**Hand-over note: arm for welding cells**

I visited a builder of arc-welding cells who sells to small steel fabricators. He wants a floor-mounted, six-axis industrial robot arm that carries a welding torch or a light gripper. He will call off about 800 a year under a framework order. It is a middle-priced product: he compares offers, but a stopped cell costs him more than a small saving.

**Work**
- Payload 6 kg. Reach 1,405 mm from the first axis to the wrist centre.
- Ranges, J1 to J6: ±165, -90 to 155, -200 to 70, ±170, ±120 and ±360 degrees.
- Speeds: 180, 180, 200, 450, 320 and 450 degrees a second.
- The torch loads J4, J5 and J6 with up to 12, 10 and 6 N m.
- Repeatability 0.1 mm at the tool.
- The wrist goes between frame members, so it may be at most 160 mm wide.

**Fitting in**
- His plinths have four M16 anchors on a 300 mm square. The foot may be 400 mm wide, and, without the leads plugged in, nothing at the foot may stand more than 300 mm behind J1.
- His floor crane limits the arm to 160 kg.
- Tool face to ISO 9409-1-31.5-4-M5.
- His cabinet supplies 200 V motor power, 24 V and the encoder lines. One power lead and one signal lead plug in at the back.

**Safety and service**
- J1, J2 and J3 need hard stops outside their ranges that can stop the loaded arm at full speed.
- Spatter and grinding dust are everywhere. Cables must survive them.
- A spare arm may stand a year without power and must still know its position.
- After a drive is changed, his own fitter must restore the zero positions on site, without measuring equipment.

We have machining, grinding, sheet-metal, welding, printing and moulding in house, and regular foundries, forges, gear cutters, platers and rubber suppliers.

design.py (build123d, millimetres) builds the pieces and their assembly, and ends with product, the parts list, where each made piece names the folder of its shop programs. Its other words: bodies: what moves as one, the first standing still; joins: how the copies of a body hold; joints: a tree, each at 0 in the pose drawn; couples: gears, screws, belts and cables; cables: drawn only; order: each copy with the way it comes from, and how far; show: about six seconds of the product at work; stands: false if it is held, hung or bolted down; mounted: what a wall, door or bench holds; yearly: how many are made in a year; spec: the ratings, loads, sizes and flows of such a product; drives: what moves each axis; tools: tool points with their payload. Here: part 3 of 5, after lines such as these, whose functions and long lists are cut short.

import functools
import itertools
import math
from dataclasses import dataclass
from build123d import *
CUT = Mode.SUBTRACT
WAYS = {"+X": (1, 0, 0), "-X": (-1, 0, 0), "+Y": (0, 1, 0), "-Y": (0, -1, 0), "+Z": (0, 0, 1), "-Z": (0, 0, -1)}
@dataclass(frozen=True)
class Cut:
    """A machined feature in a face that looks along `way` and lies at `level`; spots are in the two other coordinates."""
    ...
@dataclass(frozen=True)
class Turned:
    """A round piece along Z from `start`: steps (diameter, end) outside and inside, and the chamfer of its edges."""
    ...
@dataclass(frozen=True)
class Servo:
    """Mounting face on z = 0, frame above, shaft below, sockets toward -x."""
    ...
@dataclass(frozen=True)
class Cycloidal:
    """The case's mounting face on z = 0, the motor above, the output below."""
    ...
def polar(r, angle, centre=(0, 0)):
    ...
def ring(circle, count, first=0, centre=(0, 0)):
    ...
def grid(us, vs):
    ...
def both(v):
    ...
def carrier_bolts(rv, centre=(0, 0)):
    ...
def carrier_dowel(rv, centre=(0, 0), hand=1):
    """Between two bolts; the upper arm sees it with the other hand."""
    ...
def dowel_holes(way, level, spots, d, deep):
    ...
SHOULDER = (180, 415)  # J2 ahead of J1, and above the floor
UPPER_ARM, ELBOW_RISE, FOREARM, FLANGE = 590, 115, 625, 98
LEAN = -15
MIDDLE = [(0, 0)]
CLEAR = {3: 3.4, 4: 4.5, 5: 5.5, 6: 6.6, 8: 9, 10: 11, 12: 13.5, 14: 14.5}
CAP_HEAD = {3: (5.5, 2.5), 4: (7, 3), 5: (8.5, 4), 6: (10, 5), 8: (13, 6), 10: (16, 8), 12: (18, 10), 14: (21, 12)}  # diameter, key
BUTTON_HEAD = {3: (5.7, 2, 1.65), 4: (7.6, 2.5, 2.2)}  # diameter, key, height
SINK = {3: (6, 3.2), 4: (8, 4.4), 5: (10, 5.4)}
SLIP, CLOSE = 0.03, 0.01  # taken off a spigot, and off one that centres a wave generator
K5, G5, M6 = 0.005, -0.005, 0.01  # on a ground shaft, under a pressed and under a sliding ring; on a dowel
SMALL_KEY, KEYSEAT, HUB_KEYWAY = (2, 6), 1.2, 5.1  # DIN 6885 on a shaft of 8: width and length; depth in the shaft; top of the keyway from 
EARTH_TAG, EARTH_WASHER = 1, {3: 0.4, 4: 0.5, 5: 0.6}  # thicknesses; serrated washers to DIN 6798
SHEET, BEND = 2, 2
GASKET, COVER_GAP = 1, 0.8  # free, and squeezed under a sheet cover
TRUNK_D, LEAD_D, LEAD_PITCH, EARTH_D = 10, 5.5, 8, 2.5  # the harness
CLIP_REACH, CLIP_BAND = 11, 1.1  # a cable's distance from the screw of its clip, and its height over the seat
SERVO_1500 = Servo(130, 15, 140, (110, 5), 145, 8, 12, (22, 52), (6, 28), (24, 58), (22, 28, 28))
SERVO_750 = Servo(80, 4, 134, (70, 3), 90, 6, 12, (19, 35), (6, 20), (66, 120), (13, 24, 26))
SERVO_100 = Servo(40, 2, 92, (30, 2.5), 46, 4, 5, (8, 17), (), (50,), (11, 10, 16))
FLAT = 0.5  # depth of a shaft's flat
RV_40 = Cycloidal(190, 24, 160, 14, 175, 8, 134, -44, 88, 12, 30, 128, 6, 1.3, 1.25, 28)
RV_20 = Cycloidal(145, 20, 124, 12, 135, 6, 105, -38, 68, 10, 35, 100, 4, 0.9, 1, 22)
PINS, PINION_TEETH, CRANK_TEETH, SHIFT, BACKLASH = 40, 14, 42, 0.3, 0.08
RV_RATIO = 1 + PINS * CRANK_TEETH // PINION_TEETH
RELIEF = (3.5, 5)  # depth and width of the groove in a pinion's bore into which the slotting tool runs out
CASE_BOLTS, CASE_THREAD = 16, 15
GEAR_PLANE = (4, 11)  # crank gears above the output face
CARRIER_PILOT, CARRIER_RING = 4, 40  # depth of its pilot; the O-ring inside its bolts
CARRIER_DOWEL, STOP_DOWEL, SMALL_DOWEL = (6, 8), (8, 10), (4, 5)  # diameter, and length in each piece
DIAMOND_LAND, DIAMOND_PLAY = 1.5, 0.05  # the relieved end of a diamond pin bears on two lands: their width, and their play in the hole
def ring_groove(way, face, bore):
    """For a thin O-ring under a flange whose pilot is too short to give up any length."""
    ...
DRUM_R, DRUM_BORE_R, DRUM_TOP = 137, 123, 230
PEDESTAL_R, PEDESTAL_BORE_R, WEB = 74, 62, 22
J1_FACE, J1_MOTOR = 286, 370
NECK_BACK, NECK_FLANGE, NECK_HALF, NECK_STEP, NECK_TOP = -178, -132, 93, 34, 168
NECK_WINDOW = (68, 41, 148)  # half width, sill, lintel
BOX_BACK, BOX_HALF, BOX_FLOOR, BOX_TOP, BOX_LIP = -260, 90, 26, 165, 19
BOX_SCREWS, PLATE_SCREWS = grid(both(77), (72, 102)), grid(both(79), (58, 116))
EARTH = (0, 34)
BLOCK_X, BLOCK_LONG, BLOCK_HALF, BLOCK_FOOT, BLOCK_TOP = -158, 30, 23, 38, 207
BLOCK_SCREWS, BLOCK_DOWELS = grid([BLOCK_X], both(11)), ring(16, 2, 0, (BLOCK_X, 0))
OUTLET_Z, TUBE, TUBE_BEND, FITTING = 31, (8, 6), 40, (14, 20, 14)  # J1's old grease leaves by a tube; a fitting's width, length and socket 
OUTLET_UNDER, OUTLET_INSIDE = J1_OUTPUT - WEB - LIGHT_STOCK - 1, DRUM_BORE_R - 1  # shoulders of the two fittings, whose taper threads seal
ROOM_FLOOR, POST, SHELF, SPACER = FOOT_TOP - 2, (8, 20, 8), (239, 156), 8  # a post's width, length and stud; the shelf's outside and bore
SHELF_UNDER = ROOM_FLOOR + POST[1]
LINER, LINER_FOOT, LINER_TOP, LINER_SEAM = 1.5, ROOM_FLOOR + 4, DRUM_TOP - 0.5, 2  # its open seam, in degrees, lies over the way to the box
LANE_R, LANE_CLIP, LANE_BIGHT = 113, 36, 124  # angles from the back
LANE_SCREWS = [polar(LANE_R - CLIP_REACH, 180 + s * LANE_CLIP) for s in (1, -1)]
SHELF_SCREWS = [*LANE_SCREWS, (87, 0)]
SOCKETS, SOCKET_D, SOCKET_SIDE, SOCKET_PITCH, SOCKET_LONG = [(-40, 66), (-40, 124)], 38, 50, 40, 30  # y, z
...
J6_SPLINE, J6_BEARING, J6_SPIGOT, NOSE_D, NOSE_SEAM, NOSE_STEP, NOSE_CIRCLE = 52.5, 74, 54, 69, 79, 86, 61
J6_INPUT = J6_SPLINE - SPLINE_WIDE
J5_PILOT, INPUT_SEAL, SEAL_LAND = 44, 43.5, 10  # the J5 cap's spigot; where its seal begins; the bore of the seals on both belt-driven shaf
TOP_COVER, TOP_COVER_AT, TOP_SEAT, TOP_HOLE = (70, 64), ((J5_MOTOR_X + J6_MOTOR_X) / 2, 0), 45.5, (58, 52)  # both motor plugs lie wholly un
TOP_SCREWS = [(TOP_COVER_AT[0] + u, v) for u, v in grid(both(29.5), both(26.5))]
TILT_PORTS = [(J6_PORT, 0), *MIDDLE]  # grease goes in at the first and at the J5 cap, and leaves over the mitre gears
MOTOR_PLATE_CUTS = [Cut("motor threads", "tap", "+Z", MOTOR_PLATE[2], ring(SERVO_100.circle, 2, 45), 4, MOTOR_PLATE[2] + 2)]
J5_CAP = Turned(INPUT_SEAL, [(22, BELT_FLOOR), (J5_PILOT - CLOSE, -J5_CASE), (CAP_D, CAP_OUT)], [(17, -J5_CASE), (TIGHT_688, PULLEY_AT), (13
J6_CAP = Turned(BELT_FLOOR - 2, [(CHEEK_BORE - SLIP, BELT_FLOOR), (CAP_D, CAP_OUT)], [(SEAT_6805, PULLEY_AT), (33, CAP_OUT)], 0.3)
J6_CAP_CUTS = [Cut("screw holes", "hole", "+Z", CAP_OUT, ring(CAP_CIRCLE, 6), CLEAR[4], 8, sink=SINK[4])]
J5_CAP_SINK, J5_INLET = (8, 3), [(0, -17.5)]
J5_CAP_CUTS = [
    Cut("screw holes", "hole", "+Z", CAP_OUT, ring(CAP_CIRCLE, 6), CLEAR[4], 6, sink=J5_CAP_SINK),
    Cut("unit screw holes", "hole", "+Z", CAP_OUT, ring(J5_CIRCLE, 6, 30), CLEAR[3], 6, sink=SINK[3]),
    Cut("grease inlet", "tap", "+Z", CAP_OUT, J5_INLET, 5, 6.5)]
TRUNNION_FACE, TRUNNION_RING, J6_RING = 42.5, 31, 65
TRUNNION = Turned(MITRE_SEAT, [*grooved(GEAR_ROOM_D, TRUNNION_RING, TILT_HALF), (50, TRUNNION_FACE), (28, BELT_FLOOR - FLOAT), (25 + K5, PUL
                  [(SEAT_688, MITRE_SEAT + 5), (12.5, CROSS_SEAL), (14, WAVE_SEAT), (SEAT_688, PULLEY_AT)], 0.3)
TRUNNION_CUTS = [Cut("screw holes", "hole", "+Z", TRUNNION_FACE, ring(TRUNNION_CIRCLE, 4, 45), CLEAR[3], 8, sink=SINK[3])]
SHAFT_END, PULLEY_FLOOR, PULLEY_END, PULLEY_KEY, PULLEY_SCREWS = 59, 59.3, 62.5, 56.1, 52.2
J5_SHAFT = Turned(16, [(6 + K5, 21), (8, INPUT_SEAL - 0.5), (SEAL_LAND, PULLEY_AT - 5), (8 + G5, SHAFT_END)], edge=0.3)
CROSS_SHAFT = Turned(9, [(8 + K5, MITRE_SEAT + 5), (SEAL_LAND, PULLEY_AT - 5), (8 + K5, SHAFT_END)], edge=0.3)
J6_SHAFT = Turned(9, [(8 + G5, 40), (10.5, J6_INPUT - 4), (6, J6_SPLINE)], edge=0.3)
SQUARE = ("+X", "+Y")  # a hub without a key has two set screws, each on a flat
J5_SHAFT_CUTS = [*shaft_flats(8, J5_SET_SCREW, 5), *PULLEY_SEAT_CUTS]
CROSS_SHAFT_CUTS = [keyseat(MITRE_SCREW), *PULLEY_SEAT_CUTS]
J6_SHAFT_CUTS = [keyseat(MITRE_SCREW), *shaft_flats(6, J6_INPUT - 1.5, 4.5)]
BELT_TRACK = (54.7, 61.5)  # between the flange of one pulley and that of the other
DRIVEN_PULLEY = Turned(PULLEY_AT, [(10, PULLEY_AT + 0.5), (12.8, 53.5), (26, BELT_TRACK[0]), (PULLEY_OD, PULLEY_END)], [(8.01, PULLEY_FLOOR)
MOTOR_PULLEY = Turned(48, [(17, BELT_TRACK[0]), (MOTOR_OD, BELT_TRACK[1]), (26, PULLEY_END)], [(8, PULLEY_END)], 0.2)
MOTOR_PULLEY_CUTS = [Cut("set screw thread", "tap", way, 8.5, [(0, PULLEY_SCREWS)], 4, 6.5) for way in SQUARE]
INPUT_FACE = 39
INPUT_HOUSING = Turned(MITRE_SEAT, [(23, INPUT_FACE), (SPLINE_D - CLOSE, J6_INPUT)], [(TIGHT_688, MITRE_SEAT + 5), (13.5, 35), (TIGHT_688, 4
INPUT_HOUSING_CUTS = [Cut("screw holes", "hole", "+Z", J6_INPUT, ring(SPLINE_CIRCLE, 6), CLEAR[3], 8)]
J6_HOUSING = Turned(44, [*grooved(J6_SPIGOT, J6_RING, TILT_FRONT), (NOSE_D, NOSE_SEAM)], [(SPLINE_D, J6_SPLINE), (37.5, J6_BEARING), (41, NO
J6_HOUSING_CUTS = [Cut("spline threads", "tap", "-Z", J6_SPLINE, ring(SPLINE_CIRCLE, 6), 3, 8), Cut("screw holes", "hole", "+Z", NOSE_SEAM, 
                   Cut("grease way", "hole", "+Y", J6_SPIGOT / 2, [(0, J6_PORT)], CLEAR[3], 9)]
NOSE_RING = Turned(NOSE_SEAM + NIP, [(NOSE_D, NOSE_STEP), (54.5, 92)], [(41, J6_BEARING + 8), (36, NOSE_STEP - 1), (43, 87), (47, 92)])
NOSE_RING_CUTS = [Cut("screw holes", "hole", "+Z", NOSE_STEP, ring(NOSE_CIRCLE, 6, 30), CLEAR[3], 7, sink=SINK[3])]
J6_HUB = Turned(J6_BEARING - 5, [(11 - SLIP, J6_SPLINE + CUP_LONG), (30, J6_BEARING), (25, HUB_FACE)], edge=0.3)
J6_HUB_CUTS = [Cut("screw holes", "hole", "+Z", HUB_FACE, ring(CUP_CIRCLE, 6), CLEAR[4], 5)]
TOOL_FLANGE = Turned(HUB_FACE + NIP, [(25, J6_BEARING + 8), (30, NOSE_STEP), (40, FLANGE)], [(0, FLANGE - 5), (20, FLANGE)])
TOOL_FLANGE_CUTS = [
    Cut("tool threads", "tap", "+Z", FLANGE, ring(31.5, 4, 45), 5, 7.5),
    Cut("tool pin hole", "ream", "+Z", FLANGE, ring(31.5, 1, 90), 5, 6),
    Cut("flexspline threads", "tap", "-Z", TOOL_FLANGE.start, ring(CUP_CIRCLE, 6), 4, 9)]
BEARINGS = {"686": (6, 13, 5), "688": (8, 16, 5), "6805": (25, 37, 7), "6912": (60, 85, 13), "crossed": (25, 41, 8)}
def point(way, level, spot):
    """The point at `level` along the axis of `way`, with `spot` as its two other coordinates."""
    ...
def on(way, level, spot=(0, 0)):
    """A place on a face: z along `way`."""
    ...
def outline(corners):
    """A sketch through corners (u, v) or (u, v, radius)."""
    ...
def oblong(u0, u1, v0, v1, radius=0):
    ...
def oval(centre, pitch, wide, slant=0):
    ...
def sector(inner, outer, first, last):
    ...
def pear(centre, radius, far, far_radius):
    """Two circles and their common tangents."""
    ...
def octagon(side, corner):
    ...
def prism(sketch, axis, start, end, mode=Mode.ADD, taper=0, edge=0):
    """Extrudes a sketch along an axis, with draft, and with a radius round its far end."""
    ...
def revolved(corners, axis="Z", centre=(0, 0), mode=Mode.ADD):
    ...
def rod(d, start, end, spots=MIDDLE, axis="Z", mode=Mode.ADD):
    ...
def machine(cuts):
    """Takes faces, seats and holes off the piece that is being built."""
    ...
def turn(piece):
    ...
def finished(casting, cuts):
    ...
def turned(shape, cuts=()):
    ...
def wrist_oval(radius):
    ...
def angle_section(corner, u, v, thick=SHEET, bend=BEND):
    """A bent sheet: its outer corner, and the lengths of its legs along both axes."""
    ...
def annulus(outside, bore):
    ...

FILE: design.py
def liner_notches():
    """From and to which angle, and how high: the way to the box on both sides of the seam, and the grease fitting, which keys the liner."""
    window, fitting = [math.degrees(math.asin(half / (DRUM_BORE_R - LINER))) for half in (NECK_WINDOW[0], FITTING[0] / 2 + 0.3)]
    return [(-180, window - 180, NECK_WINDOW[2]), (90 - fitting, 90 + fitting, OUTLET_Z + FITTING[0] / 2 + 1), (180 - window, 180, NECK_WINDOW[2])]


def make_drum_liner():
    with BuildPart() as liner:
        prism(annulus(2 * DRUM_BORE_R, 2 * (DRUM_BORE_R - LINER)), "Z", LINER_FOOT, LINER_TOP)
        for first, last, top in [*liner_notches(), (180 - LINER_SEAM / 2, 180 + LINER_SEAM / 2, LINER_TOP)]:
            prism(sector(LANE_R, DRUM_R, first, last), "Z", LINER_FOOT, top, CUT)
    return liner.part


def outrigger_blank():
    foot, high, wide, thick = OUTRIGGER
    with BuildPart() as angle:
        prism(angle_section((0, 0), -foot, high, thick, thick), "Y", *both(wide / 2))
        fillet(angle.edges().filter_by(Axis.X).group_by(Axis.Z)[-1], 8)
    return angle.part


def make_outrigger():
    return finished(outrigger_blank(), OUTRIGGER_CUTS)


def make_cable_bracket():
    back = COVER_BACK + SHEET
    with BuildPart() as bracket:
        for s in (-1, 1):
            prism(angle_section((back, s * BRACKET_HALF), BRACKET_FRONT - back, -s * BRACKET_HALF), "Z", COLLAR_TOP + 5, BRACKET_TOP)
            prism(angle_section((s * (BRACKET_HALF - SHEET), COLLAR_TOP), s * (BRACKET_FOOT - BRACKET_HALF + SHEET), 10), "X", back + 6, BRACKET_FRONT)
        rod(CLEAR[5], COLLAR_TOP, COLLAR_TOP + SHEET, BRACKET_SCREWS, mode=CUT)
        rod(CLINCH_D, back, back + SHEET, COVER_SCREWS, "X", CUT)
        rod(STANDOFF_D, back, back + SHEET, [(y, COUPLER_Z) for y, _ in COUPLER_SCREWS], "X", CUT)
    return bracket.part


def make_cable_cover():
    side = [(COVER_BACK, COVER_LOW), (-89, COVER_LOW), (-89, 293), (-82, 293), (-82, 345), (COVER_FRONT, 349), (COVER_FRONT, COVER_TOP), (COVER_BACK + 5, COVER_TOP), (COVER_BACK + 5, COVER_TOP - 5), (COVER_BACK, COVER_TOP - 5)]
    ((x, z), wide), (lip, lip_wide, lip_high) = KNOCK_OUT, COVER_LIP
    with BuildSketch() as slits:
        add(oval((COVER_FRONT, z), 2 * (COVER_FRONT - x), wide + SLIT))
        add(oval((COVER_FRONT, z), 2 * (COVER_FRONT - x), wide - SLIT), mode=CUT)
        add(oblong(COVER_BACK, COVER_FRONT - BRIDGE, COVER_LOW, COVER_TOP), mode=Mode.INTERSECT)
        add(oblong(COVER_BACK, x, z - BRIDGE / 2, z + BRIDGE / 2), mode=CUT)
    with BuildPart() as cover:
        for s in (-1, 1):
            prism(angle_section((COVER_BACK, s * COVER_HALF), COVER_FRONT - COVER_BACK, -s * COVER_HALF), "Z", COVER_LOW, COVER_TOP)
        prism(outline(side), "Y", *both(COVER_HALF), Mode.INTERSECT)
        prism(angle_section((COVER_BACK, COVER_TOP), 10, 270 - COVER_TOP), "Y", *both(COVER_HALF - 5))
        prism(oblong(COVER_BACK + 5, COVER_FRONT, *both(COVER_HALF - SHEET - 0.5)), "Z", COVER_TOP - SHEET, COVER_TOP)
        prism(oblong(lip - 8, COVER_FRONT, *both(lip_wide / 2 + SHEET)), "Z", COVER_TOP - SHEET, COVER_TOP, CUT)
        prism(angle_section((lip, COVER_TOP - SHEET), -10, lip_high + SHEET), "Y", *both(lip_wide / 2))
        rod(CLEAR[4], COVER_BACK, COVER_BACK + SHEET, COVER_SCREWS, "X", CUT)
        prism(slits.sketch, "Y", -COVER_HALF, SHEET - COVER_HALF, CUT)
    return cover.part


def motor_plate_outline():
    with BuildSketch() as plate:
        RectangleRounded(*MOTOR_PLATE[:2], 10)
        Circle(SERVO_100.pilot[0] / 2 + 0.15, mode=CUT)
        with Locations(*PLATE_SLOTS):
            SlotCenterToCenter(PLATE_TRAVEL, CLEAR[4], mode=CUT)
    return plate.sketch


def make_motor_plate():
    """Slides in its slots to tension the belt"""
    with BuildPart() as plate:
        prism(motor_plate_outline(), "Z", 0, MOTOR_PLATE[2])
        machine(MOTOR_PLATE_CUTS)
    return plate.part


def make_wrist_gasket():
    with BuildPart() as gasket:
        with BuildSketch():
            add(wrist_oval(LID_R))
            add(wrist_oval(GASKET_R), mode=CUT)
        extrude(amount=GASKET)
    return gasket.part


# ================================================================ turned pieces and gears
def tooth_gap(module, teeth, shift):
    """Half the angle of an involute tooth at radii from root to tip."""
    pitch, pressure = module * teeth / 2, math.radians(20)
    base, root, tip = pitch * math.cos(pressure), pitch + module * (shift - 1.25), pitch + module * (shift + 1)
    at_base = (module * (math.pi / 2 + 2 * shift * math.tan(pressure)) - BACKLASH) / (2 * pitch) + math.tan(pressure) - pressure
    radii = [root] + [max(base, root) + (tip - max(base, root)) * k / 4 for k in range(1, 5)]
    rolls = [math.acos(min(base / r, 1)) for r in radii]
    return [(r, math.degrees(at_base - math.tan(a) + a)) for r, a in zip(radii, rolls)]


def gear_outline(module, teeth, shift, first=0):
    flank, step = tooth_gap(module, teeth, shift), 360 / teeth
    with BuildLine() as tooth:
        rise, fall = [[polar(r, s * a) for r, a in flank] for s in (-1, 1)]
        Spline(*rise)
        ThreePointArc(rise[-1], (flank[-1][0], 0), fall[-1])
        Spline(*fall[::-1])
        ThreePointArc(fall[0], polar(flank[0][0], step / 2), polar(flank[0][0], step - flank[0][1]))
    return Face(Wire([edge.rotate(Axis.Z, first + k * step) for k in range(teeth) for edge in tooth.edges()]))


def pinion_blank(rv, motor, reach):
    """In the reducer's coordinates, with the motor's face at z = reach"""
    low, high = [rv.output + z for z in GEAR_PLANE]
    d, end = motor.shaft[0], reach - motor.shaft[1]
    mouth = end + motor.key[1] + 6
    tip, shank = rv.module * (PINION_TEETH + 2 + 2 * SHIFT), math.floor(rv.module * (PINION_TEETH - 2.5 + 2 * SHIFT))
    return Turned(low - 1, [(tip, high + 1), (shank, end - 6), (d + 14, mouth)], [(0, end), (d, mouth)])


def pinion_holes(blank):
    """The way of the screw into the motor shaft, drilled from both ends"""
    floor = blank.inside[0][1]
    return [Cut("screw hole", "hole", "-Z", blank.start, MIDDLE, CLEAR[5], 42), Cut("relief", "hole", "+Z", floor, MIDDLE, 8, floor - blank.start - 42)]


def keyway(motor, blank):
    """Width, height from the axis, and both ends of a pinion's keyway."""
    (_, floor), (d, mouth) = blank.inside
    return motor.key[0], d / 2 + 2.8, floor + RELIEF[1], mouth


def input_pinion(rv, motor, reach):
    blank = pinion_blank(rv, motor, reach)
    wide, high, low, top = keyway(motor, blank)
    with BuildSketch() as gaps:
        Circle(15)
        add(gear_outline(rv.module, PINION_TEETH, SHIFT), mode=CUT)
    with BuildPart() as pinion:
        turn(blank)
        machine(pinion_holes(blank))
        prism(gaps.sketch, "Z", blank.start, blank.outside[0][1], CUT)
        prism(oblong(0, high, *both(wide / 2)), "Z", low, top, CUT)
        rod(motor.shaft[0] + 2 * RELIEF[0], low - RELIEF[1], low, mode=CUT)
    return pinion.part


J1_DRIVE, J2_DRIVE, J3_DRIVE = (RV_40, SERVO_1500, J1_MOTOR - J1_FACE), (RV_40, SERVO_1500, J2_MOTOR - J2_FACE), (RV_20, SERVO_750, J3_MOTOR - J3_FACE)


def make_j1_pinion():
    return input_pinion(*J1_DRIVE)


def make_j2_pinion():
    return input_pinion(*J2_DRIVE)


def make_j3_pinion():
    return input_pinion(*J3_DRIVE)


def toothed_pulley(blank, teeth, d, flange, free_end):
    with BuildPart() as pulley:
        turn(blank)
        with BuildSketch(Plane.XY.offset(flange)):
            with PolarLocations(d / 2 - GROOVE_DEEP + GROOVE / 2 + 1, teeth):
                SlotCenterToCenter(2, GROOVE)
        extrude(amount=free_end - flange, mode=CUT)
    return pulley.part


def hub_keyway(start, end):
    prism(oblong(0, HUB_KEYWAY, *both(SMALL_KEY[0] / 2)), "Z", start, end, CUT)


def make_driven_pulley():
    with BuildPart() as pulley:
        add(toothed_pulley(DRIVEN_PULLEY, PULLEY_TEETH, PULLEY_OD, BELT_TRACK[0], PULLEY_END))
        hub_keyway(PULLEY_AT, PULLEY_END)
    return pulley.part


def make_motor_pulley():
    return finished(toothed_pulley(MOTOR_PULLEY, MOTOR_TEETH, MOTOR_OD, *BELT_TRACK[::-1]), MOTOR_PULLEY_CUTS)


def make_lower_cap():
    return turned(LOWER_CAP)


def make_upper_cap():
    return turned(UPPER_CAP)


def make_j4_motor_plate():
    return turned(J4_PLATE, J4_PLATE_CUTS)


def make_j4_shaft():
    return turned(J4_SHAFT, J4_SHAFT_CUTS)


def make_j5_cap():
    return turned(J5_CAP, J5_CAP_CUTS)


def make_j6_cap():
    return turned(J6_CAP, J6_CAP_CUTS)


def make_trunnion():
    return turned(TRUNNION, TRUNNION_CUTS)


def make_j5_shaft():
    return turned(J5_SHAFT, J5_SHAFT_CUTS)


def make_cross_shaft():
    return turned(CROSS_SHAFT, CROSS_SHAFT_CUTS)


def make_j6_shaft():
    return turned(J6_SHAFT, J6_SHAFT_CUTS)


def make_input_housing():
    return turned(INPUT_HOUSING, INPUT_HOUSING_CUTS)


def make_j6_housing():
    return turned(J6_HOUSING, J6_HOUSING_CUTS)


def make_nose_ring():
    return turned(NOSE_RING, NOSE_RING_CUTS)


def make_j6_hub():
    return turned(J6_HUB, J6_HUB_CUTS)


def make_tool_flange():
    return turned(TOOL_FLANGE, TOOL_FLANGE_CUTS)


# ================================================================ bought: servo motors
def motor_zones(m):
    """Radius of the room in the frame, and the heights at which winding, brake and encoder begin and end."""
    return round(0.42 * m.side), [round(f * m.length) for f in (0.12, 0.62, 0.8, 0.96)]


def make_servo_frame(m):
    room, (front, brake, _, back) = motor_zones(m)
    with BuildPart() as frame:
        prism(octagon(m.side, m.corner), "Z", 0, m.length, edge=1)
        rod(m.pilot[0] - (SLIP if m.key else CLOSE), -m.pilot[1], 0)
        revolved([(0, -9), (m.shaft[0] / 2 + 0.03, -9), (m.shaft[0] / 2 + 0.03, front), (0.6 * room, front), (0.6 * room, brake), (room, brake), (room, back), (0, back)], mode=CUT)
        for z in m.sockets:
            prism(oblong(*both(m.plug[1] / 2 - 2), z - m.plug[2] / 2 + 2, z + m.plug[2] / 2 - 2), "X", -m.side / 2, -m.side / 2 - 4)
        holes = ring(m.circle, 4 if m.key else 2, 45)
        rod(CLEAR[m.screw], 0, m.flange, holes, mode=CUT)
        rod(CAP_HEAD[m.screw][0] + 2, m.flange, m.length, holes, mode=CUT)
        if not m.key:
            rod(CAP_HEAD[m.screw][0] + 2, m.flange, m.length, ring(m.circle + 6, 2, 45), mode=CUT)
    return frame.part


def key_outline(m):
    return oval((0, 3 - m.shaft[1] + m.key[1] / 2), m.key[1] - m.key[0], m.key[0], 90)


def make_servo_rotor(m):
    room, (front, brake, _, back) = motor_zones(m)
    d, long = m.shaft
    with BuildPart() as rotor:
        turn(Turned(-long, [(d - 0.01, front + 0.1), (1.2 * room - 1, brake - 0.1), (d - 0.01, back - 2)]))
        if m.key:
            prism(key_outline(m), "X", d / 2 - 3.5, d, CUT)
            rod(5, -long, 19 - long, mode=CUT)
        else:
            prism(oblong(d / 2 - FLAT, d, -d, d), "Z", -long, -4, CUT)
            prism(oblong(-d, d, d / 2 - FLAT, d), "Z", -long, -4, CUT)
    return rotor.part


def make_servo_brake(m):
    room, (_, brake, encoder, _) = motor_zones(m)
    return turned(Turned(brake, [(2 * room, encoder)], [(m.shaft[0] + 0.06, encoder)]))


def make_servo_encoder(m):
    room, (_, _, encoder, back) = motor_zones(m)
    return turned(Turned(encoder, [(min(2 * room - 2, 48), back)], [(m.shaft[0] + 0.06, back)]))


def make_key(m):
    with BuildPart() as key:
        prism(key_outline(m), "X", m.shaft[0] / 2 - 3.5, m.shaft[0] / 2 + 2.5)
    return key.part


def make_small_key():
    wide, long = SMALL_KEY
    with BuildPart() as key:
        prism(oval((0, 0), long - wide, wide, 90), "Z", 0, wide)
    return key.part


def make_motor_plug(m):
    out, wide, long = m.plug
    with BuildPart() as plug:
        prism(oblong(*both(wide / 2), *both(long / 2), 3), "X", -m.side / 2, -m.side / 2 - out, edge=2)
        prism(oblong(*both(wide / 2 - 2), *both(long / 2 - 2)), "X", -m.side / 2, -m.side / 2 - 4, CUT)
    return plug.part


# ================================================================ bought: reducers
def crank_spots(rv):
    return grid(both(rv.module * (PINION_TEETH + CRANK_TEETH) / 2), [0])


def disc_levels(rv):
    """Undersides of the two discs, and their thickness."""
    return (0.1 - rv.wide, 0.4 - rv.wide / 2), rv.wide / 2 - 0.5


def carrier_posts(rv, play=0):
    with BuildSketch() as posts:
        for side in (90, 270):
            SlotArc(Edge.make_circle(rv.bolt_circle / 2, start_angle=side - rv.bolt_step + 5, end_angle=side + rv.bolt_step - 5), 1.5 * rv.bolt + 2 * play)
    return posts.sketch


def case_threads(rv, sector_screws):
    """Blind threads for the bolts from the motor's side, and those that run through for the stop sector."""
    through = [(x, -z) for x, z in sector_screws]
    first = math.degrees(math.atan2(*through[0][::-1]))
    return [p for p in ring(rv.circle, CASE_BOLTS, first) if all(math.dist(p, q) > 1 for q in through)], through


def make_reducer_case(rv, sector_screws=(), sector_dowels=()):
    with BuildPart() as case:
        turn(Turned(-rv.wide - rv.collar, [(rv.pilot, -rv.wide), (rv.flange, 0), (rv.pilot - SLIP, rv.collar)], [(rv.pilot - 7, -rv.wide), (rv.pin_circle, 0), (rv.pilot - 7, rv.collar)], 0.8))
        rod(rv.pin, 1 - rv.wide, -1, ring(rv.pin_circle, PINS))
        if sector_screws:
            for spots, deep in zip(case_threads(rv, sector_screws), (CASE_THREAD, rv.wide)):
                rod(rv.screw, -deep, 0, spots, mode=CUT)
            rod(rv.screw, -rv.wide, 0, [(x, -z) for x, z in sector_dowels], mode=CUT)
        else:
            rod(CLEAR[rv.screw], -rv.wide, 0, ring(rv.circle, CASE_BOLTS), mode=CUT)
        revolved([(rv.pilot / 2 - 1.6, 5), (rv.pilot / 2, 5), (rv.pilot / 2, 7.8), (rv.pilot / 2 - 1.6, 7.8)], mode=CUT)
    return case.part

def make_reducer_carrier(rv):
    low, high = [rv.output + z for z in GEAR_PLANE]
    groove = CARRIER_RING / 2 + 1
    with BuildPart() as carrier:
        turn(Turned(rv.output, [(rv.carrier - SLIP, -rv.wide)], [(24, -rv.wide)], 0.8))
        prism(carrier_posts(rv), "Z", -rv.wide, 0)
        turn(Turned(0, [(rv.carrier - SLIP, rv.collar)], [(40, rv.collar)], 0.8))
        rod(rv.module * (CRANK_TEETH + 3), low - 0.1, high + 0.1, crank_spots(rv), mode=CUT)
        rod(rv.eccentric - 7.94, low, rv.collar, crank_spots(rv), mode=CUT)
        rod(rv.bolt, rv.output, rv.output + 1.6 * rv.bolt, carrier_bolts(rv), mode=CUT)
        machine([dowel_holes("-Z", rv.output, carrier_dowel(rv), *CARRIER_DOWEL)])
        revolved([(groove - 1.4, rv.output), (groove + 1.4, rv.output), (groove + 1.4, rv.output + 1.6), (groove - 1.4, rv.output + 1.6)], mode=CUT)
    return carrier.part


def make_reducer_crank(rv):
    low, high = [rv.output + z for z in GEAR_PLANE]
    levels, thick = disc_levels(rv)
    with BuildPart() as crank:
        prism(gear_outline(rv.module, CRANK_TEETH, -SHIFT, 180 / CRANK_TEETH), "Z", low, high)
        rod(rv.eccentric - 8, high, rv.collar)
        for z, x in zip(levels, (rv.throw, -rv.throw)):
            rod(rv.eccentric, z, z + thick, [(x, 0)])
    return crank.part


def make_reducer_disc(rv):
    def flank(t):  # the path of a pin's centre, less the pin's radius
        x, y = [f(t) * rv.pin_circle / 2 - rv.throw * f(PINS * t) for f in (math.cos, math.sin)]
        normal = Vector(*[f(t) * rv.pin_circle / 2 - rv.throw * PINS * f(PINS * t) for f in (math.cos, math.sin)]).normalized()
        return Vector(x, y) - normal * (rv.pin / 2 + 0.06)

    lobes, thick = PINS - 1, disc_levels(rv)[1]
    lobe = Edge.make_spline([flank(2 * math.pi / lobes * f) for f in (0, 0.02, 0.06, 0.15, 0.3, 0.5, 0.7, 0.85, 0.94, 0.98, 1)])
    with BuildPart() as disc:
        prism(Face(Wire([lobe.rotate(Axis.Z, 360 * k / lobes) for k in range(lobes)])), "Z", 0, thick)
        prism(carrier_posts(rv, rv.throw + 0.5), "Z", 0, thick, CUT)
        rod(rv.eccentric + 0.06, 0, thick, crank_spots(rv), mode=CUT)
        rod(2 * crank_spots(rv)[1][0] - rv.eccentric - 10, 0, thick, mode=CUT)
    return disc.part


def make_ring(bore, outside, wide):
    return turned(Turned(0, [(outside, wide)], [(bore, wide)], 0.3))


def wave_generator(shape, set_screw):
    with BuildPart() as plug:
        turn(shape)
        for axis in "XY":
            rod(3, 0, shape.outside[0][0] / 2 + 1, [(0, set_screw)], axis, CUT)
    return plug.part


def make_j4_case():
    with BuildPart() as case:
        turn(Turned(J4_CASE, [(J4_UNIT[0] - CLOSE, BULKHEAD), (J4_UNIT[1] - SLIP, J4_OUTPUT - 3)], [(43.3, BULKHEAD), (46, 87.95), (54.06, 96.05), (J4_UNIT[2] + 0.06, J4_OUTPUT - 3)]))
        rod(CLEAR[4], J4_CASE, BULKHEAD, ring(J4_CIRCLE, 6), mode=CUT)
        machine([ring_groove("-Z", J4_CASE, UNIT_RING)])
    return case.part


def make_j4_output():
    with BuildPart() as cup:
        turn(Turned(J4_CASE, [(43.1, 88), (54, 96), (J4_UNIT[2] - SLIP, J4_OUTPUT)], [(41.5, 86), (10, J4_OUTPUT)], 0.2))
        rod(5, J4_OUTPUT - 10, J4_OUTPUT, ring(J4_OUTPUT_CIRCLE, 6), mode=CUT)
        machine([ring_groove("+Z", J4_OUTPUT, OUTPUT_RING)])
    return cup.part


def make_j4_wave_generator():
    """The end of the motor's shaft butts on the shoulder in its bore."""
    return wave_generator(Turned(J4_MOTOR + 4, [(16, J4_CASE), (41.4, BULKHEAD - 1)], [(8, J4_MOTOR + SERVO_100.shaft[1]), (5, BULKHEAD - 1)]), J4_SET_SCREW)


def make_j5_case():
    with BuildPart() as case:
        turn(Turned(23, [(CHEEK_BORE - SLIP, -J5_CASE)], [(J5_OUTPUT_D + 0.06, 24.95), (50.06, 31.05), (46, 38), (43.3, BELT_FLOOR - 0.3), (J5_PILOT, -J5_CASE)], 0.3))
        rod(3, -J5_CASE - 7, -J5_CASE, ring(J5_CIRCLE, 6, 30), mode=CUT)
        machine([ring_groove("+Z", -J5_CASE, UNIT_RING)])
    return case.part


def make_j5_output():
    with BuildPart() as cup:
        turn(Turned(-J5_OUTPUT, [(J5_OUTPUT_D - SLIP, 25), (50, 31), (43.1, 44.5)], [(14, 33), (41.5, 44.5)], 0.2))
        rod(4, -J5_OUTPUT, 8 - J5_OUTPUT, J5_OUTPUT_SCREWS, mode=CUT)
        rod(SMALL_DOWEL[0], -J5_OUTPUT, J5_DOWEL_DEEP - J5_OUTPUT, J5_OUTPUT_DOWELS, mode=CUT)
        machine([ring_groove("-Z", -J5_OUTPUT, OUTPUT_RING)])
    return cup.part


def make_j5_wave_generator():
    return wave_generator(Turned(33.5, [(16, 38.5), (41.4, INPUT_SEAL - 0.5)], [(8.01, INPUT_SEAL - 0.5)]), J5_SET_SCREW)


def make_j6_circular_spline():
    with BuildPart() as spline:
        turn(Turned(J6_INPUT, [(SPLINE_D - CLOSE, J6_SPLINE)], [(SPLINE_PITCH_D + 0.07, J6_SPLINE)]))
        rod(3.5, J6_INPUT, J6_SPLINE, ring(SPLINE_CIRCLE, 6), mode=CUT)
    return spline.part


def make_j6_flexspline():
    r, end = SPLINE_PITCH_D / 2 - 0.1, J6_SPLINE + CUP_LONG
    with BuildPart() as cup:
        revolved([(r, J6_INPUT), (r, end - 0.3, 1.6), (12, end - 0.3), (12, end), (5.5, end), (5.5, end - CUP_BOSS), (12, end - CUP_BOSS), (12, end - 0.9), (r - 0.6, end - 0.9, 1), (r - 0.6, J6_INPUT)])
        rod(CLEAR[4], end - CUP_BOSS, end, ring(CUP_CIRCLE, 6), mode=CUT)
    return cup.part


def make_j6_wave_generator():
    return wave_generator(Turned(J6_INPUT - 4, [(14.6, J6_INPUT + 0.3), (SPLINE_PITCH_D - 1.5, J6_SPLINE)], [(6, J6_SPLINE)], 0.2), J6_INPUT - 2)


# ================================================================ bought: gears, belts, seals, electrics, screws
def make_mitre_gear():
    """Straight teeth that run to the apex at the origin."""
    r = MITRE_MODULE * MITRE_TEETH / 2
    cone, lean = r * math.sqrt(2), math.sqrt(0.5)
    toe, tip, heel = 1 - MITRE_WIDE / cone, MITRE_MODULE * lean, 2 * MITRE_MODULE * lean
    virtual = MITRE_TEETH * math.sqrt(2)
    flank = [polar(radius, 180 / virtual - angle) for radius, angle in tooth_gap(MITRE_MODULE, virtual, 0)]
    flank.append((flank[-1][0] + 0.3, flank[-1][1] + 0.15))
    gap = [Vector(u * lean, s * v, 2 * r - u * lean) for s in (-1, 1) for u, v in flank[::s]]
    cutter = Solid.make_loft([Wire.make_polygon([p * f for p in gap]) for f in (0.5, 1.05)], ruled=True)
    with BuildPart() as gear:
        revolved([(4, toe * (r + heel)), (toe * (r - heel), toe * (r + heel)), (toe * (r + tip), toe * (r - tip)), (r + tip, r - tip), (8, 2 * r - 8), (8, MITRE_MOUNT), (4, MITRE_MOUNT)])
        add([Rot(0, 0, 360 * k / MITRE_TEETH) * cutter for k in range(MITRE_TEETH)], mode=CUT)
        hub_keyway(0, MITRE_MOUNT)
        rod(3, 0, 9, [(0, MITRE_SCREW)], "X", CUT)
    return gear.part


def make_belt(teeth):
    """Round a pulley at the origin and the motor's pulley behind it."""
    r, motor_r = [n * BELT_PITCH / (2 * math.pi) for n in (PULLEY_TEETH, MOTOR_TEETH)]
    run = (teeth - (PULLEY_TEETH + MOTOR_TEETH) / 2) * BELT_PITCH / 2
    tooth = [(-1.05, 0.39), (-0.85, 0.93), (-0.35, 1.5), (0.35, 1.5), (0.85, 0.93), (1.05, 0.39)]  # along the belt, inside its pitch line

    def along(s, inside):
        s, half = s % (teeth * BELT_PITCH), run + math.pi * motor_r
        lap = s >= half
        s, a, b = (s - half, motor_r, r) if lap else (s, r, motor_r)
        x, y = (-s, a + (b - a) * s / run - inside) if s < run else polar(b - inside, 90 + math.degrees((s - run) / b), (-run, 0))
        return (-run - x, -y) if lap else (x, y)

    inside = Wire.make_polygon([along(k * BELT_PITCH + u, h) for k in range(teeth) for u, h in tooth])
    with BuildPart() as belt:
        prism(Face(pear((-run, 0), motor_r + 0.8, (0, 0), r + 0.8).face().outer_wire(), [inside]), "Z", BELT_AT - BELT_WIDE / 2, BELT_AT + BELT_WIDE / 2)
    return belt.part


def make_inner_ring(size):
    bore, outside, wide = BEARINGS[size]
    with BuildPart() as race:
        turn(Turned(0, [(bore + 0.32 * (outside - bore), wide)], [(bore, wide)], 0.15))
    return race.part


def make_outer_ring(size):
    bore, outside, wide = BEARINGS[size]
    with BuildPart() as race:
        turn(Turned(0, [(outside, wide)], [(bore + 0.32 * (outside - bore) + 0.1, wide)], 0.3))
    return race.part


def make_lip_seal(bore, outside, wide):
    wall = min(1.2, (outside - bore) / 7)
    r, big = bore / 2, outside / 2 + wall / 4  # its rubber coat is squeezed in the bore
    with BuildPart() as seal:
        revolved([(big, 0), (big, wide), (r + 0.5, wide), (r - 0.15, 0.3 * wide), (r + 0.5, 0.1 * wide), (r + wall + 0.3, 0.1 * wide), (r + wall + 0.5, wide - wall), (big - wall, wide - wall), (big - wall, 0)])
    return seal.part


def make_o_ring(bore, cord=2):
    with BuildPart() as seal:
        Torus((bore + cord) / 2, cord / 2)
    return seal.part


def make_grommet():
    return turned(Turned(-ARM_WALL - 2, [(WINDOW_D + 4, -ARM_WALL), (WINDOW_D, 0), (WINDOW_D + 8, 2)], [(WINDOW_D - 6, 0), (0, 2)], 0.8))


def make_skirt_grommet():
    """Lines the cable way, and is 1 larger than it."""
    back, front, half = CABLE_WAY
    with BuildPart() as grommet:
        prism(oblong(back - 0.5, front, *both(half + 0.5), 6.5), "Z", COLLAR_TOP + 2, SKIRT_UNDER)
        prism(oblong(back - 3, front - 2, *both(half + 3), 6), "Z", COLLAR_TOP, COLLAR_TOP + 2)
        prism(oblong(back + 2, front - 2.5, *both(half - 2), 4), "Z", SKIRT_UNDER, COLLAR_TOP + 2, CUT)
        fillet([edge for face in grommet.faces().filter_by(Axis.Z) for wire in face.inner_wires() for edge in wire.edges()], 1.5)
    return grommet.part


def make_access_plug():
    """Reaches through the far cover into the cheek, and so seals the joint between them."""
    seat = LID_HIGH - ACCESS_SINK[1]
    return turned(Turned(-3, [(ACCESS_D + 0.5, seat), (ACCESS_D + 2, LID_HIGH)], [(ACCESS_D - 4, seat), (0, LID_HIGH)]))


def make_wave_washer():
    bore, outside, sheet, high = WAVE_WASHER
    rims = [Edge.make_spline([(*polar(d / 2, a), (high - sheet) * math.cos(math.radians(1.5 * a)) ** 2) for a in range(0, 360, 10)], periodic=True) for d in (bore, outside)]
    with BuildPart() as washer:
        extrude(Face.make_surface_from_curves(*rims), amount=sheet, dir=(0, 0, 1))
    return washer.part


def make_shelf_post():
    wide, long, stud = POST
    with BuildPart() as post:
        prism(outline(ring(2 * wide / math.sqrt(3), 6)), "Z", 0, long)
        rod(5, -stud, 0)
        rod(5, long - 10, long, mode=CUT)
    return post.part


def make_lead_grommet(pitch, wide):
    """Split, and 1 larger than its hole, so that it grips both leads."""
    with BuildPart() as grommet:
        prism(oval((0, 0), pitch, wide + 1), "Z", 0, 8, edge=1)
        rod(LEAD_D, 0, 8, ring(LEAD_PITCH, 2), mode=CUT)
    return grommet.part


def make_cable_clip(count):
    """For one trunk, or for two above each other."""
    middle, pitch = (-CLIP_REACH, count * TRUNK_D / 2 + CLIP_BAND), (count - 1) * TRUNK_D
    with BuildPart() as clip:
        prism(outline([(-CLIP_REACH, -6), (6, -6, 5), (6, 6, 5), (-CLIP_REACH, 6)]), "Z", 0, 2)
        prism(oval(middle, pitch, TRUNK_D + 2, 90), "Y", -6, 6)
        prism(oval(middle, pitch, TRUNK_D, 90), "Y", -6, 6, CUT)
        rod(CLEAR[5], 0, 2, mode=CUT)
    return clip.part


def make_earth_terminal():
    with BuildPart() as terminal:
        prism(pear((0, 0), 5, (-10, 0), 1.5), "Z", 0, EARTH_TAG)
        rod(4.6, -16, -9, [(0, 2.5)], "X")
        rod(5.3, 0, EARTH_TAG, mode=CUT)
    return terminal.part


def make_washer(screw, outside, thick):
    return turned(Turned(0, [(outside, thick)], [(screw + 0.3, thick)], 0.1))


def make_shaft_ring(thick):
    bore, outside, _ = SHIM
    return turned(Turned(0, [(outside, thick)], [(bore, thick)], 0.05))


def make_dowel(d, long):
    return turned(Turned(0, [(d + M6, long)]))


def make_diamond_pin(d, long, relieved):
    """A dowel whose upper end bears along y only, and leaves room along x."""
    r, land, waist = (d - DIAMOND_PLAY) / 2, DIAMOND_LAND / 2, 0.4 * d
    edge = math.sqrt(r * r - land * land)
    side = [(land, -edge), (waist, 0), (land, edge), (land, d), (d, d), (d, -d), (land, -d)]
    with BuildPart() as pin:
        turn(Turned(0, [(d + M6, long - relieved), (d - 1, long - relieved + 0.5), (2 * r, long)]))
        for s in (-1, 1):
            prism(outline([(s * x, y) for x, y in side]), "Z", long - relieved, long, CUT)
    return pin.part


def make_grease_fitting():
    wide, long, socket = FITTING
    with BuildPart() as fitting:
        turn(Turned(-6, [(10, 0), (wide, long)], [(TUBE[1] - 1, long - socket), (TUBE[0], long)]))
        hex_socket(TUBE[1] - 0.5, long - socket, 5)
    return fitting.part


def make_grease_tube():
    """Down the hollow of the pedestal, and out under the cable loops."""
    _, long, socket = FITTING
    top, end = OUTLET_UNDER - long + socket, OUTLET_INSIDE - long + socket
    with BuildPart() as tube:
        with BuildLine(Plane.YZ):
            FilletPolyline((0, top), (0, OUTLET_Z), (end, OUTLET_Z), radius=TUBE_BEND)
        with BuildSketch(Plane.XY.offset(top)):
            Circle(TUBE[0] / 2 + 0.02)
            Circle(TUBE[1] / 2, mode=CUT)
        sweep()
    return tube.part


def make_panel_socket():
    with BuildPart() as socket:
        turn(Turned(-SHEET, [(SOCKET_D, SOCKET_LONG)], [(SOCKET_D - 5, 12), (0, SOCKET_LONG)]))
        rod(1.6, 3, 12, ring(24, 14) + ring(14, 8) + ring(5, 2))
        prism(oblong(*both(SOCKET_SIDE / 2), *both(SOCKET_SIDE / 2), 4) - oval((0, 0), 0, SOCKET_D - 2), "Z", 0, 4)
        rod(3, 0, 4, grid(both(SOCKET_PITCH / 2), both(SOCKET_PITCH / 2)), mode=CUT)
    return socket.part


def make_coupler(size, holes):
    """A keyed multi-way plug, latched in its socket."""
    deep, wide, high = size
    with BuildPart() as coupler:
        prism(oblong(*both(wide / 2), *both(high / 2), 3), "Z", 0, deep, edge=1)
        rod(CLEAR[3], 0, deep, holes, mode=CUT)
        rod(7, 4, deep, holes, mode=CUT)
    return coupler.part


def make_battery_board():
    with BuildPart() as board:
        with BuildSketch():
            Rectangle(*BOARD[:2])
            with Locations(*BOARD_HOLES):
                Circle(1.6, mode=CUT)
        extrude(amount=BOARD[2])
    return board.part


CELL_SPOTS = [(k * (CELL[0] + 1.5), 2 + CELL[0] / 2) for k in (-1, 0, 1)]


def make_battery_holder():
    wide, high, deep = HOLDER
    with BuildPart() as holder:
        prism(oblong(*both(wide / 2), *both(high / 2), 2), "Z", 0, deep)
        prism(oval((0, 0), 2 * HOLDER_HOLES[1][0], 9), "Z", 0, 2)
        rod(CLEAR[3], 0, 2, HOLDER_HOLES, mode=CUT)
        rod(CELL[0], *both(CELL[1] / 2), CELL_SPOTS, "Y", CUT)
        for x, z in CELL_SPOTS:
            prism(oblong(x - CELL[0] / 2 + 0.3, x + CELL[0] / 2 - 0.3, *both(CELL[1] / 2)), "Z", z, deep, CUT)
    return holder.part


def make_cell():
    return turned(Turned(0, [(CELL[0], CELL[1] - 1), (5, CELL[1])], edge=0.3))


def make_standoff():
    return turned(Turned(0, [(STANDOFF_D, STANDOFF)], [(3, STANDOFF)], 0.05))


def make_clinch_nut():
    return turned(Turned(-0.9, [(CLINCH_D, 0), (7.9, 2)], [(4, 2)], 0.1))


def hex_socket(key, top, deep):
    prism(outline([polar(key / math.sqrt(3), 30 + 60 * k) for k in range(6)]), "Z", top, top - deep, CUT)


def make_cap_screw(d, long):
    head, key = CAP_HEAD[d]
    with BuildPart() as screw:
        revolved([(0, -long), (0.42 * d, -long), (d / 2, 0.08 * d - long), (d / 2, 0), (head / 2, 0), (head / 2, 0.9 * d), (head / 2 - 0.1 * d, d), (0, d)])
        hex_socket(key, d, 0.55 * d)
    return screw.part


def make_button_screw(d, long):
    head, key, high = BUTTON_HEAD[d]
    with BuildPart() as screw:
        revolved([(0, -long), (d / 2, -long), (d / 2, 0), (head / 2, 0), (head / 2, high, 0.8 * high), (0, high)])
        hex_socket(key, high, 0.6 * high)
    return screw.part


def make_set_screw(d, long):
    with BuildPart() as screw:
        turn(Turned(-long, [(d, 0)], edge=0.1 * d))
        hex_socket(d / 2, 0, 0.45 * long)
    return screw.part


# ================================================================ places
FLOOR = Location()
AT_SHOULDER = Pos(SHOULDER[0], 0, SHOULDER[1])
ARM = AT_SHOULDER * Rot(0, LEAN, 0)
ELBOW = ARM * Pos(0, 0, UPPER_ARM)
FORE = ELBOW * Pos(0, 0, ELBOW_RISE)
WRIST = FORE * Pos(FOREARM, 0, 0)
ROLL, NOSE, NEAR, FAR = FORE * on("+X", 0), WRIST * on("+X", 0), WRIST * on("-Y", 0), WRIST * on("+Y", 0)
LID = Pos(0, 0, FORK_HALF)


def up(z, turn=0):
    return Location((0, 0, z), (0, 0, turn))


@dataclass(frozen=True)
class MainJoint:
    """J1, J2 or J3: where its case lies, how far its carrier is turned in it, and the links that carry the two."""
    name: str
    case: Location
    angle: float
    rv: Cycloidal
    motor: Servo
    reach: float
    motor_turn: float
    case_body: str
    carrier_body: str

    @property
    def carrier(self):
        return self.case * up(0, self.angle)

    @property
    def frame(self):
        return self.case * up(self.reach, self.motor_turn)

    @property
    def pinion(self):
        return self.case * up(0, RV_RATIO * self.angle)

    @property
    def rotor(self):
        return self.pinion * up(self.reach)

    @property
    def cranks(self):
        return [self.carrier * Pos(*spot) * up(0, -PINS * self.angle) for spot in crank_spots(self.rv)]

    @property
    def discs(self):
        return [self.carrier * Pos(*polar(self.rv.throw, turn - PINS * self.angle)) * up(z, turn) for z, turn in zip(disc_levels(self.rv)[0], (0, 180))]

    @property
    def bearings(self):
        return [self.case * up(z) for z in (4 - self.rv.wide - self.rv.collar, 0)]

    @property
    def seal(self):
        return self.case * on("-Z", 4 - self.rv.wide - self.rv.collar)

    @property
    def plugs(self):
        return [self.frame * up(z) for z in self.motor.sockets]


J1 = MainJoint("J1", on("+Z", J1_FACE), 0, *J1_DRIVE, 0, "turret", "base")
J2 = MainJoint("J2", on("+Y", J2_FACE, SHOULDER), LEAN, *J2_DRIVE, 0, "turret", "upper arm")
J3 = MainJoint("J3", ELBOW * on("+Y", J3_FACE), 0, *J3_DRIVE, -90, "elbow", "upper arm")
MAIN = (J1, J2, J3)
WRIST_MOTORS = [ROLL * on("-Z", J4_MOTOR) * up(0, -90), NEAR * Pos(J5_MOTOR_X, 0, BELT_FLOOR) * on("-Z", 0) * up(0, 90), FAR * Pos(J6_MOTOR_X, 0, BELT_FLOOR) * on("-Z", 0) * up(0, -90)]
PLATES = [NEAR * Pos(J5_MOTOR_X, 0, BELT_FLOOR), FAR * Pos(J6_MOTOR_X, 0, BELT_FLOOR)]
HALF_TOOTH = 180 / MOTOR_TEETH
PULLEYS = [NEAR * up(0, 90), NEAR * Pos(J5_MOTOR_X, 0) * up(0, HALF_TOOTH), FAR * up(0, 90), FAR * Pos(J6_MOTOR_X, 0)]
J4_IN = ROLL * up(0, 90)
WRIST_ROTORS = [hub * on("-Z", face) * up(0, -90) for hub, face in ((J4_IN, J4_MOTOR), (PULLEYS[1], BELT_FLOOR), (PULLEYS[3], BELT_FLOOR))]
J6_IN = NOSE * up(0, 180 / MITRE_TEETH)
DRIVEN, MITRES = {"J5 input": PULLEYS[0], "cross shaft": PULLEYS[2]}, {"cross shaft": PULLEYS[2], "J6 input": J6_IN}
SMALL_BEARINGS = [NEAR * up(PULLEY_AT - 5), FAR * up(MITRE_SEAT), FAR * up(PULLEY_AT - 5), NOSE * up(MITRE_SEAT), NOSE * up(35)]
ON_STANDOFFS = BOX_BACK - SHEET + STANDOFF
AT_BOARD, AT_HOLDER, HATCH_FACE = on("+X", ON_STANDOFFS, BOARD_AT), on("+X", ON_STANDOFFS - SHEET, HOLDER_AT), BOX_BACK - 2 * SHEET
AT_COUPLER, AT_SMALL_COUPLER = on("+X", COVER_BACK + SHEET + STANDOFF, (0, COUPLER_Z)), ROLL * on("-Z", J4_MOTOR, (SMALL_COUPLER_Y, 0))
ARM_EARTH = ARM * on("+Y", EARTH_BOSS_TOP, EARTH_BOSS) * up(0, -90)
EARTHS = [on("-X", NECK_BACK, EARTH) * up(0, 180), ARM_EARTH]
SHELF_CLIPS = [on("+Z", SHELF_UNDER + SHEET, spot) * up(0, s * LANE_CLIP) for spot, s in zip(LANE_SCREWS, (1, -1))]
SKIRT_CLIPS = [on("-Z", SKIRT_UNDER - SPACER, spot) * up(0, s * LANE_CLIP) for spot, s in zip(LANE_SCREWS, (-1, 1))]
OUTRIGGERS = [AT_SHOULDER * on("+Y", J2_MOTOR, (J2_OUTRIGGER, 0)), ELBOW * on("+Y", J3_MOTOR, (-J3_OUTRIGGER, 0)) * up(0, 180)]
OUTRIGGER_CLIP_TURNS, ARM_CLIP_TILTS = (65, 0), (0, -35)  # the first of each lead the J2 loop down in front of the J1 motor, under its top edge
SHOULDER_CLIP, ELBOW_CLIP = [place * on("+X", 0, OUTRIGGER_CLIP) * up(0, angle) for place, angle in zip(OUTRIGGERS, OUTRIGGER_CLIP_TURNS)]
ARM_CLIPS = [ARM * seat * on("+X", 0, CLIP_LUG_SCREW) * up(0, 180 + tilt) for seat, tilt in zip(CLIP_SEATS, ARM_CLIP_TILTS)]
CHEEK_CLIP = on("+Y", OVAL_PAD_FACE, CHEEK_CLIP_SCREW) * up(0, -80)
TWIN_CLIPS, SINGLE_CLIPS = [SHELF_CLIPS[0], SKIRT_CLIPS[0], CHEEK_CLIP, SHOULDER_CLIP, *ARM_CLIPS, ELBOW_CLIP], [SHELF_CLIPS[1], SKIRT_CLIPS[1]]
CAPS = [ARM * on("-Y", LOWER_POCKET[3] + CAP_DEEP), ELBOW * on("-Y", UPPER_DECK + CAP_DEEP)]


def heads(frame, way, level, spots):
    return [frame * on(way, level, spot) for spot in spots]


def aimed(frame, way, level, spot, mate=(0, 0)):
    """The place of a diamond pin, with its relief toward the pilot or the round pin that it works with."""
    start = point(way, level, spot)
    return frame * Plane(start, point(way, level, mate) - start, WAYS[way]).location


def sector_pins(frame, rv, face, spots):
    """The first is round in the sector and relieved in the casting; the second is relieved in the sector."""
    return [aimed(frame, "+Y", face - rv.wide - IN_SECTOR, spots[0]), aimed(frame, "-Y", face + IN_SECTOR, spots[1], spots[0])]


def bonded(seats, screw):
    """Makes room under the first head for a serrated washer, which bites through the coat and earths the piece."""
    return [seats[0] * up(EARTH_WASHER[screw]), *seats[1:]]


# What each set of screws holds: the piece, the body that carries it, and the seats of the heads.
# Cap screws are of class 12.9; the screws of joints and drives go in with threadlocker and the plugs with thread sealant, which no join lists
SCREWS = {
    "stop block": ("Screw M8x40", "base", heads(FLOOR, "+Z", BLOCK_TOP - 8, BLOCK_SCREWS)),
    "box": ("Screw M5x10", "base", bonded(heads(FLOOR, "-X", NECK_BACK - SHEET, BOX_SCREWS), 5)),
    **{f"{body} earth": ("Screw M5x10", body, bonded([place * up(EARTH_TAG)], 5)) for body, place in zip(("base", "upper arm"), EARTHS)},
    "connector plate": ("Button screw M4x8", "base", bonded(heads(FLOOR, "-X", BOX_BACK - SHEET, PLATE_SCREWS), 4)),
    "hatch": ("Button screw M4x8", "base", bonded(heads(FLOOR, "-X", HATCH_FACE, HATCH_SCREWS), 4)),
    "sockets": ("Button screw M3x6", "base", heads(FLOOR, "-X", BOX_BACK - SHEET, SOCKET_SCREWS)),
    "board": ("Button screw M3x6", "base", heads(AT_BOARD, "+Z", BOARD[2], BOARD_HOLES)),
    "holder": ("Button screw M3x6", "base", heads(AT_HOLDER, "+Z", 2, HOLDER_HOLES)),
    "J1 carrier": ("Screw M12x40", "base", heads(J1.carrier, "-Z", RV_40.output - WEB, carrier_bolts(RV_40))),
    "J2 carrier": ("Screw M12x45", "upper arm", heads(ARM, "-Y", J2_BOLT_SEAT - BOLT_RING, carrier_bolts(RV_40))),

    "J3 carrier": ("Screw M10x35", "upper arm", heads(ELBOW, "-Y", J3_BOLT_SEAT - BOLT_RING, carrier_bolts(RV_20))),
    "J1 case": ("Screw M8x40", "turret", heads(J1.case, "-Z", -RV_40.wide, ring(RV_40.circle, CASE_BOLTS))),
    "J2 case": ("Screw M8x40", "turret", heads(J2.case, "+Z", 28, ring(RV_40.circle, CASE_BOLTS, 180 / CASE_BOLTS))),
    "J3 case": ("Screw M6x40", "elbow", heads(J3.case, "+Z", J3_GRIP, J3_BOLTS)),
    **{f"{j.name} motor": (f"Screw M{j.motor.screw}x25", j.case_body, heads(j.frame, "+Z", j.motor.flange, ring(j.motor.circle, 4, 45))) for j in MAIN},
    **{f"{j.name} pinion": (f"Screw M5x{long}", f"{j.name} rotor", heads(j.pinion, "-Z", j.rv.output + GEAR_PLANE[0] - 1, MIDDLE)) for j, long in zip(MAIN, (80, 60, 70))},
    "J1 grease": ("Grease plug", "turret", heads(FLOOR, "+Y", J1_INLET_FACE, J1_INLET)),
    "J2 grease": ("Grease plug", "turret", heads(FLOOR, "+Y", J2_MOTOR, J2_INLET)),
    "J3 grease": ("Grease plug", "elbow", heads(ELBOW, "+Y", J3_MOTOR, J3_INLET)),
    "J1 outlet": ("Set screw M10x10", "base", heads(FLOOR, "+Y", DRUM_R + 2, [(0, OUTLET_Z)])),
    "J2 outlet": ("Grease plug", "upper arm", heads(ARM, "-Y", J2_BOLT_SEAT, MIDDLE)),
    "J3 outlet": ("Grease plug", "upper arm", heads(ELBOW, "-Y", J3_BOLT_SEAT, MIDDLE)),
    "J5 grease": ("Set screw M5x5", "forearm", heads(NEAR, "+Z", CAP_OUT, J5_INLET)),
    "J6 grease": ("Set screw M5x5", "tilt body", heads(WRIST, "+Z", TILT_R - 0.5, TILT_PORTS)),
    "stop lug": ("Lug screw M8x20", "turret", heads(FLOOR, "-Z", LUG_BAR, LUG_SCREWS)),
    "bracket": ("Screw M5x10", "turret", bonded(heads(FLOOR, "+Z", COLLAR_TOP + SHEET, BRACKET_SCREWS), 5)),
    "turret coupler": ("Screw M3x10", "turret", heads(AT_COUPLER, "+Z", 4, COUPLER_SCREWS)),
    "shelf": ("Screw M5x10", "base", [place * up(2) for place in SHELF_CLIPS] + heads(FLOOR, "+Z", SHELF_UNDER + SHEET, SHELF_SCREWS[2:])),
    "skirt clips": ("Screw M5x16", "turret", [place * up(2) for place in SKIRT_CLIPS]),
    **{f"{body} outrigger": ("Screw M5x12", body, heads(place, "+Z", OUTRIGGER[3], OUTRIGGER_SCREWS)) for body, place in zip(("turret", "elbow"), OUTRIGGERS)},
    "cable cover": ("Button screw M4x8", "turret", bonded(heads(FLOOR, "-X", COVER_BACK, COVER_SCREWS), 4)),
    **{f"{body} clip": ("Screw M5x10", body, [place * up(2)]) for body, place in zip(("turret", "elbow"), (SHOULDER_CLIP, ELBOW_CLIP))},
    "cheek clip": ("Screw M5x10", "turret", [CHEEK_CLIP * up(2)]),
    **{f"{end} arm clip": ("Screw M5x10", "upper arm", [place * up(2)]) for end, place in zip(("lower", "upper"), ARM_CLIPS)},
    "J2 sector": ("Screw M8x16", "turret", heads(AT_SHOULDER, "-Y", J2_SECTOR_FACE + 8.5, J2_SECTOR_SCREWS)),
    "J3 sector": ("Screw M6x12", "elbow", heads(ELBOW, "-Y", J3_SECTOR_FACE + 7, J3_SECTOR_SCREWS)),
    **{f"J{n} motor": ("Screw M4x10", body, heads(place, "+Z", SERVO_100.flange, ring(SERVO_100.circle, 2, 45))) for n, body, place in zip((4, 5, 6), ("elbow", "forearm", "forearm"), WRIST_MOTORS)},
    "J4 plug": ("Set screw M5x5", "elbow", heads(ROLL, "+Y", J4_PLATE_D / 2 - 0.5, [(0, J4_SET_SCREW)])),
    "J4 unit": ("Screw M4x25", "elbow", heads(ROLL, "-Z", J4_MOTOR + SINK[4][1], ring(J4_CIRCLE, 6))),
    "elbow coupler": ("Screw M3x10", "elbow", heads(AT_SMALL_COUPLER, "+Z", 4, SMALL_COUPLER_SCREWS)),
    "J4 shaft": ("Screw M5x16", "forearm", heads(ROLL, "+Z", J4_OUTPUT + 8, ring(J4_OUTPUT_CIRCLE, 6))),
    "throat cover": ("Cover screw M4x10", "elbow", bonded(heads(ELBOW * THROAT, "-Z", THROAT_FACE - COVER_GAP - SHEET, THROAT_SCREWS), 4)),
    "forearm": ("Screw M5x20", "forearm", heads(ROLL, "+Z", ROOT_FACE + ROOT_WEB + WASHER, ring(ROOT_CIRCLE, 6))),  # a key 250 long reaches them through the neck
    "top cover": ("Cover screw M3x8", "forearm", bonded(heads(WRIST, "+Z", TOP_SEAT + COVER_GAP + SHEET, TOP_SCREWS), 3)),
    "wrist": ("Collar screw M4x35", "forearm", heads(FORE, "-X", COLLAR_AT, ring(COLLAR_CIRCLE, 6))),
    "J5 output": ("Screw M4x12", "tilt body", heads(WRIST, "+Y", GEAR_ROOM_FLOOR + J5_RING_THICK, J5_OUTPUT_SCREWS)),
    "J5 unit": ("Screw M3x8", "forearm", heads(NEAR, "+Z", CAP_OUT - SINK[3][1], ring(J5_CIRCLE, 6, 30))),
    **{f"{n} cap": ("Screw M4x10", "forearm", heads(side, "+Z", CAP_OUT - sink[1], ring(CAP_CIRCLE, 6))) for n, side, sink in (("J5", NEAR, J5_CAP_SINK), ("J6", FAR, SINK[4]))},
    **{f"{n} plate": ("Screw M4x12", "forearm", heads(plate, "+Z", MOTOR_PLATE[2], PLATE_SLOTS)) for n, plate in zip(("J5", "J6"), PLATES)},
    "near cover": ("Screw M4x20", "forearm", heads(WRIST, "+Y", -EAR_SEAT, NEAR_EARS)),
    "far cover": ("Screw M4x16", "forearm", heads(FAR * LID, "+Z", LID_HIGH - LID_SINK[1], FAR_EARS)),
    "trunnion": ("Screw M3x10", "tilt body", heads(FAR, "+Z", TRUNNION_FACE - SINK[3][1], ring(TRUNNION_CIRCLE, 4, 45))),
    "flexspline": ("Screw M4x16", "flange", heads(NOSE, "-Z", J6_SPLINE + CUP_LONG - CUP_BOSS, ring(CUP_CIRCLE, 6))),
    "input housing": ("Screw M3x20", "tilt body", heads(NOSE, "-Z", INPUT_FACE, ring(SPLINE_CIRCLE, 6))),
    "nose": ("Screw M3x20", "tilt body", heads(NOSE, "+Z", NOSE_STEP - SINK[3][1], ring(NOSE_CIRCLE, 6, 30))),
    **{f"{body} pulley": ("Button screw M4x8", body, [place * up(PULLEY_FLOOR + WASHER)]) for body, place in DRIVEN.items()},
    **{f"{body} gear": ("Set screw M3x4", body, heads(place, "+X", 8 - KEYSEAT + SMALL_KEY[0], [(0, MITRE_SCREW)])) for body, place in MITRES.items()},
    **{f"{hub} {way}": (piece, body, heads(place, way, r - FLAT, [(0, z)])) for way in SQUARE for hub, piece, body, place, r, z in (
        ("J5 motor pulley", "Set screw M4x5", "J5 rotor", PULLEYS[1], 9, PULLEY_SCREWS), ("J6 motor pulley", "Set screw M4x5", "J6 rotor", PULLEYS[3], 9, PULLEY_SCREWS),
        ("J4 wave generator", "Set screw M3x4", "J4 rotor", J4_IN, 8, J4_SET_SCREW), ("J5 wave generator", "Set screw M3x4", "J5 input", PULLEYS[0], 8, J5_SET_SCREW),
        ("J6 wave generator", "Set screw M3x4", "J6 input", J6_IN, 7, J6_INPUT - 2))},
}
# Washers, keys, dowels and thin O-rings, listed in the same way
BONDS = {"base earth": 5, "upper arm earth": 5, "box": 5, "bracket": 5, "connector plate": 4, "hatch": 4, "cable cover": 4, "throat cover": 4, "top cover": 3}
WASHERS = {
    **{f"{job} washer": ({5: "Earth washer", 4: "Earth washer M4", 3: "Earth washer M3"}[d], SCREWS[job][1], [SCREWS[job][2][0] * up(-EARTH_WASHER[d])]) for job, d in BONDS.items()},
    **{f"{body} shims": ("Shim pack", body, [place * up(MITRE_MOUNT)]) for body, place in MITRES.items()},
    "forearm washer": ("Washer M5", "forearm", [seat * up(-WASHER) for seat in SCREWS["forearm"][2]]),
    **{f"{body} pulley washer": ("Large washer M4", body, [place * up(PULLEY_FLOOR)]) for body, place in DRIVEN.items()}}
KEYS = {f"{body} {hub} key": ("Key 2x2x6", body, heads(place, "+X", 4 - KEYSEAT, [(0, z)])) for hub, places, z in (("pulley", DRIVEN, PULLEY_KEY), ("gear", MITRES, MITRE_SCREW)) for body, place in places.items()}
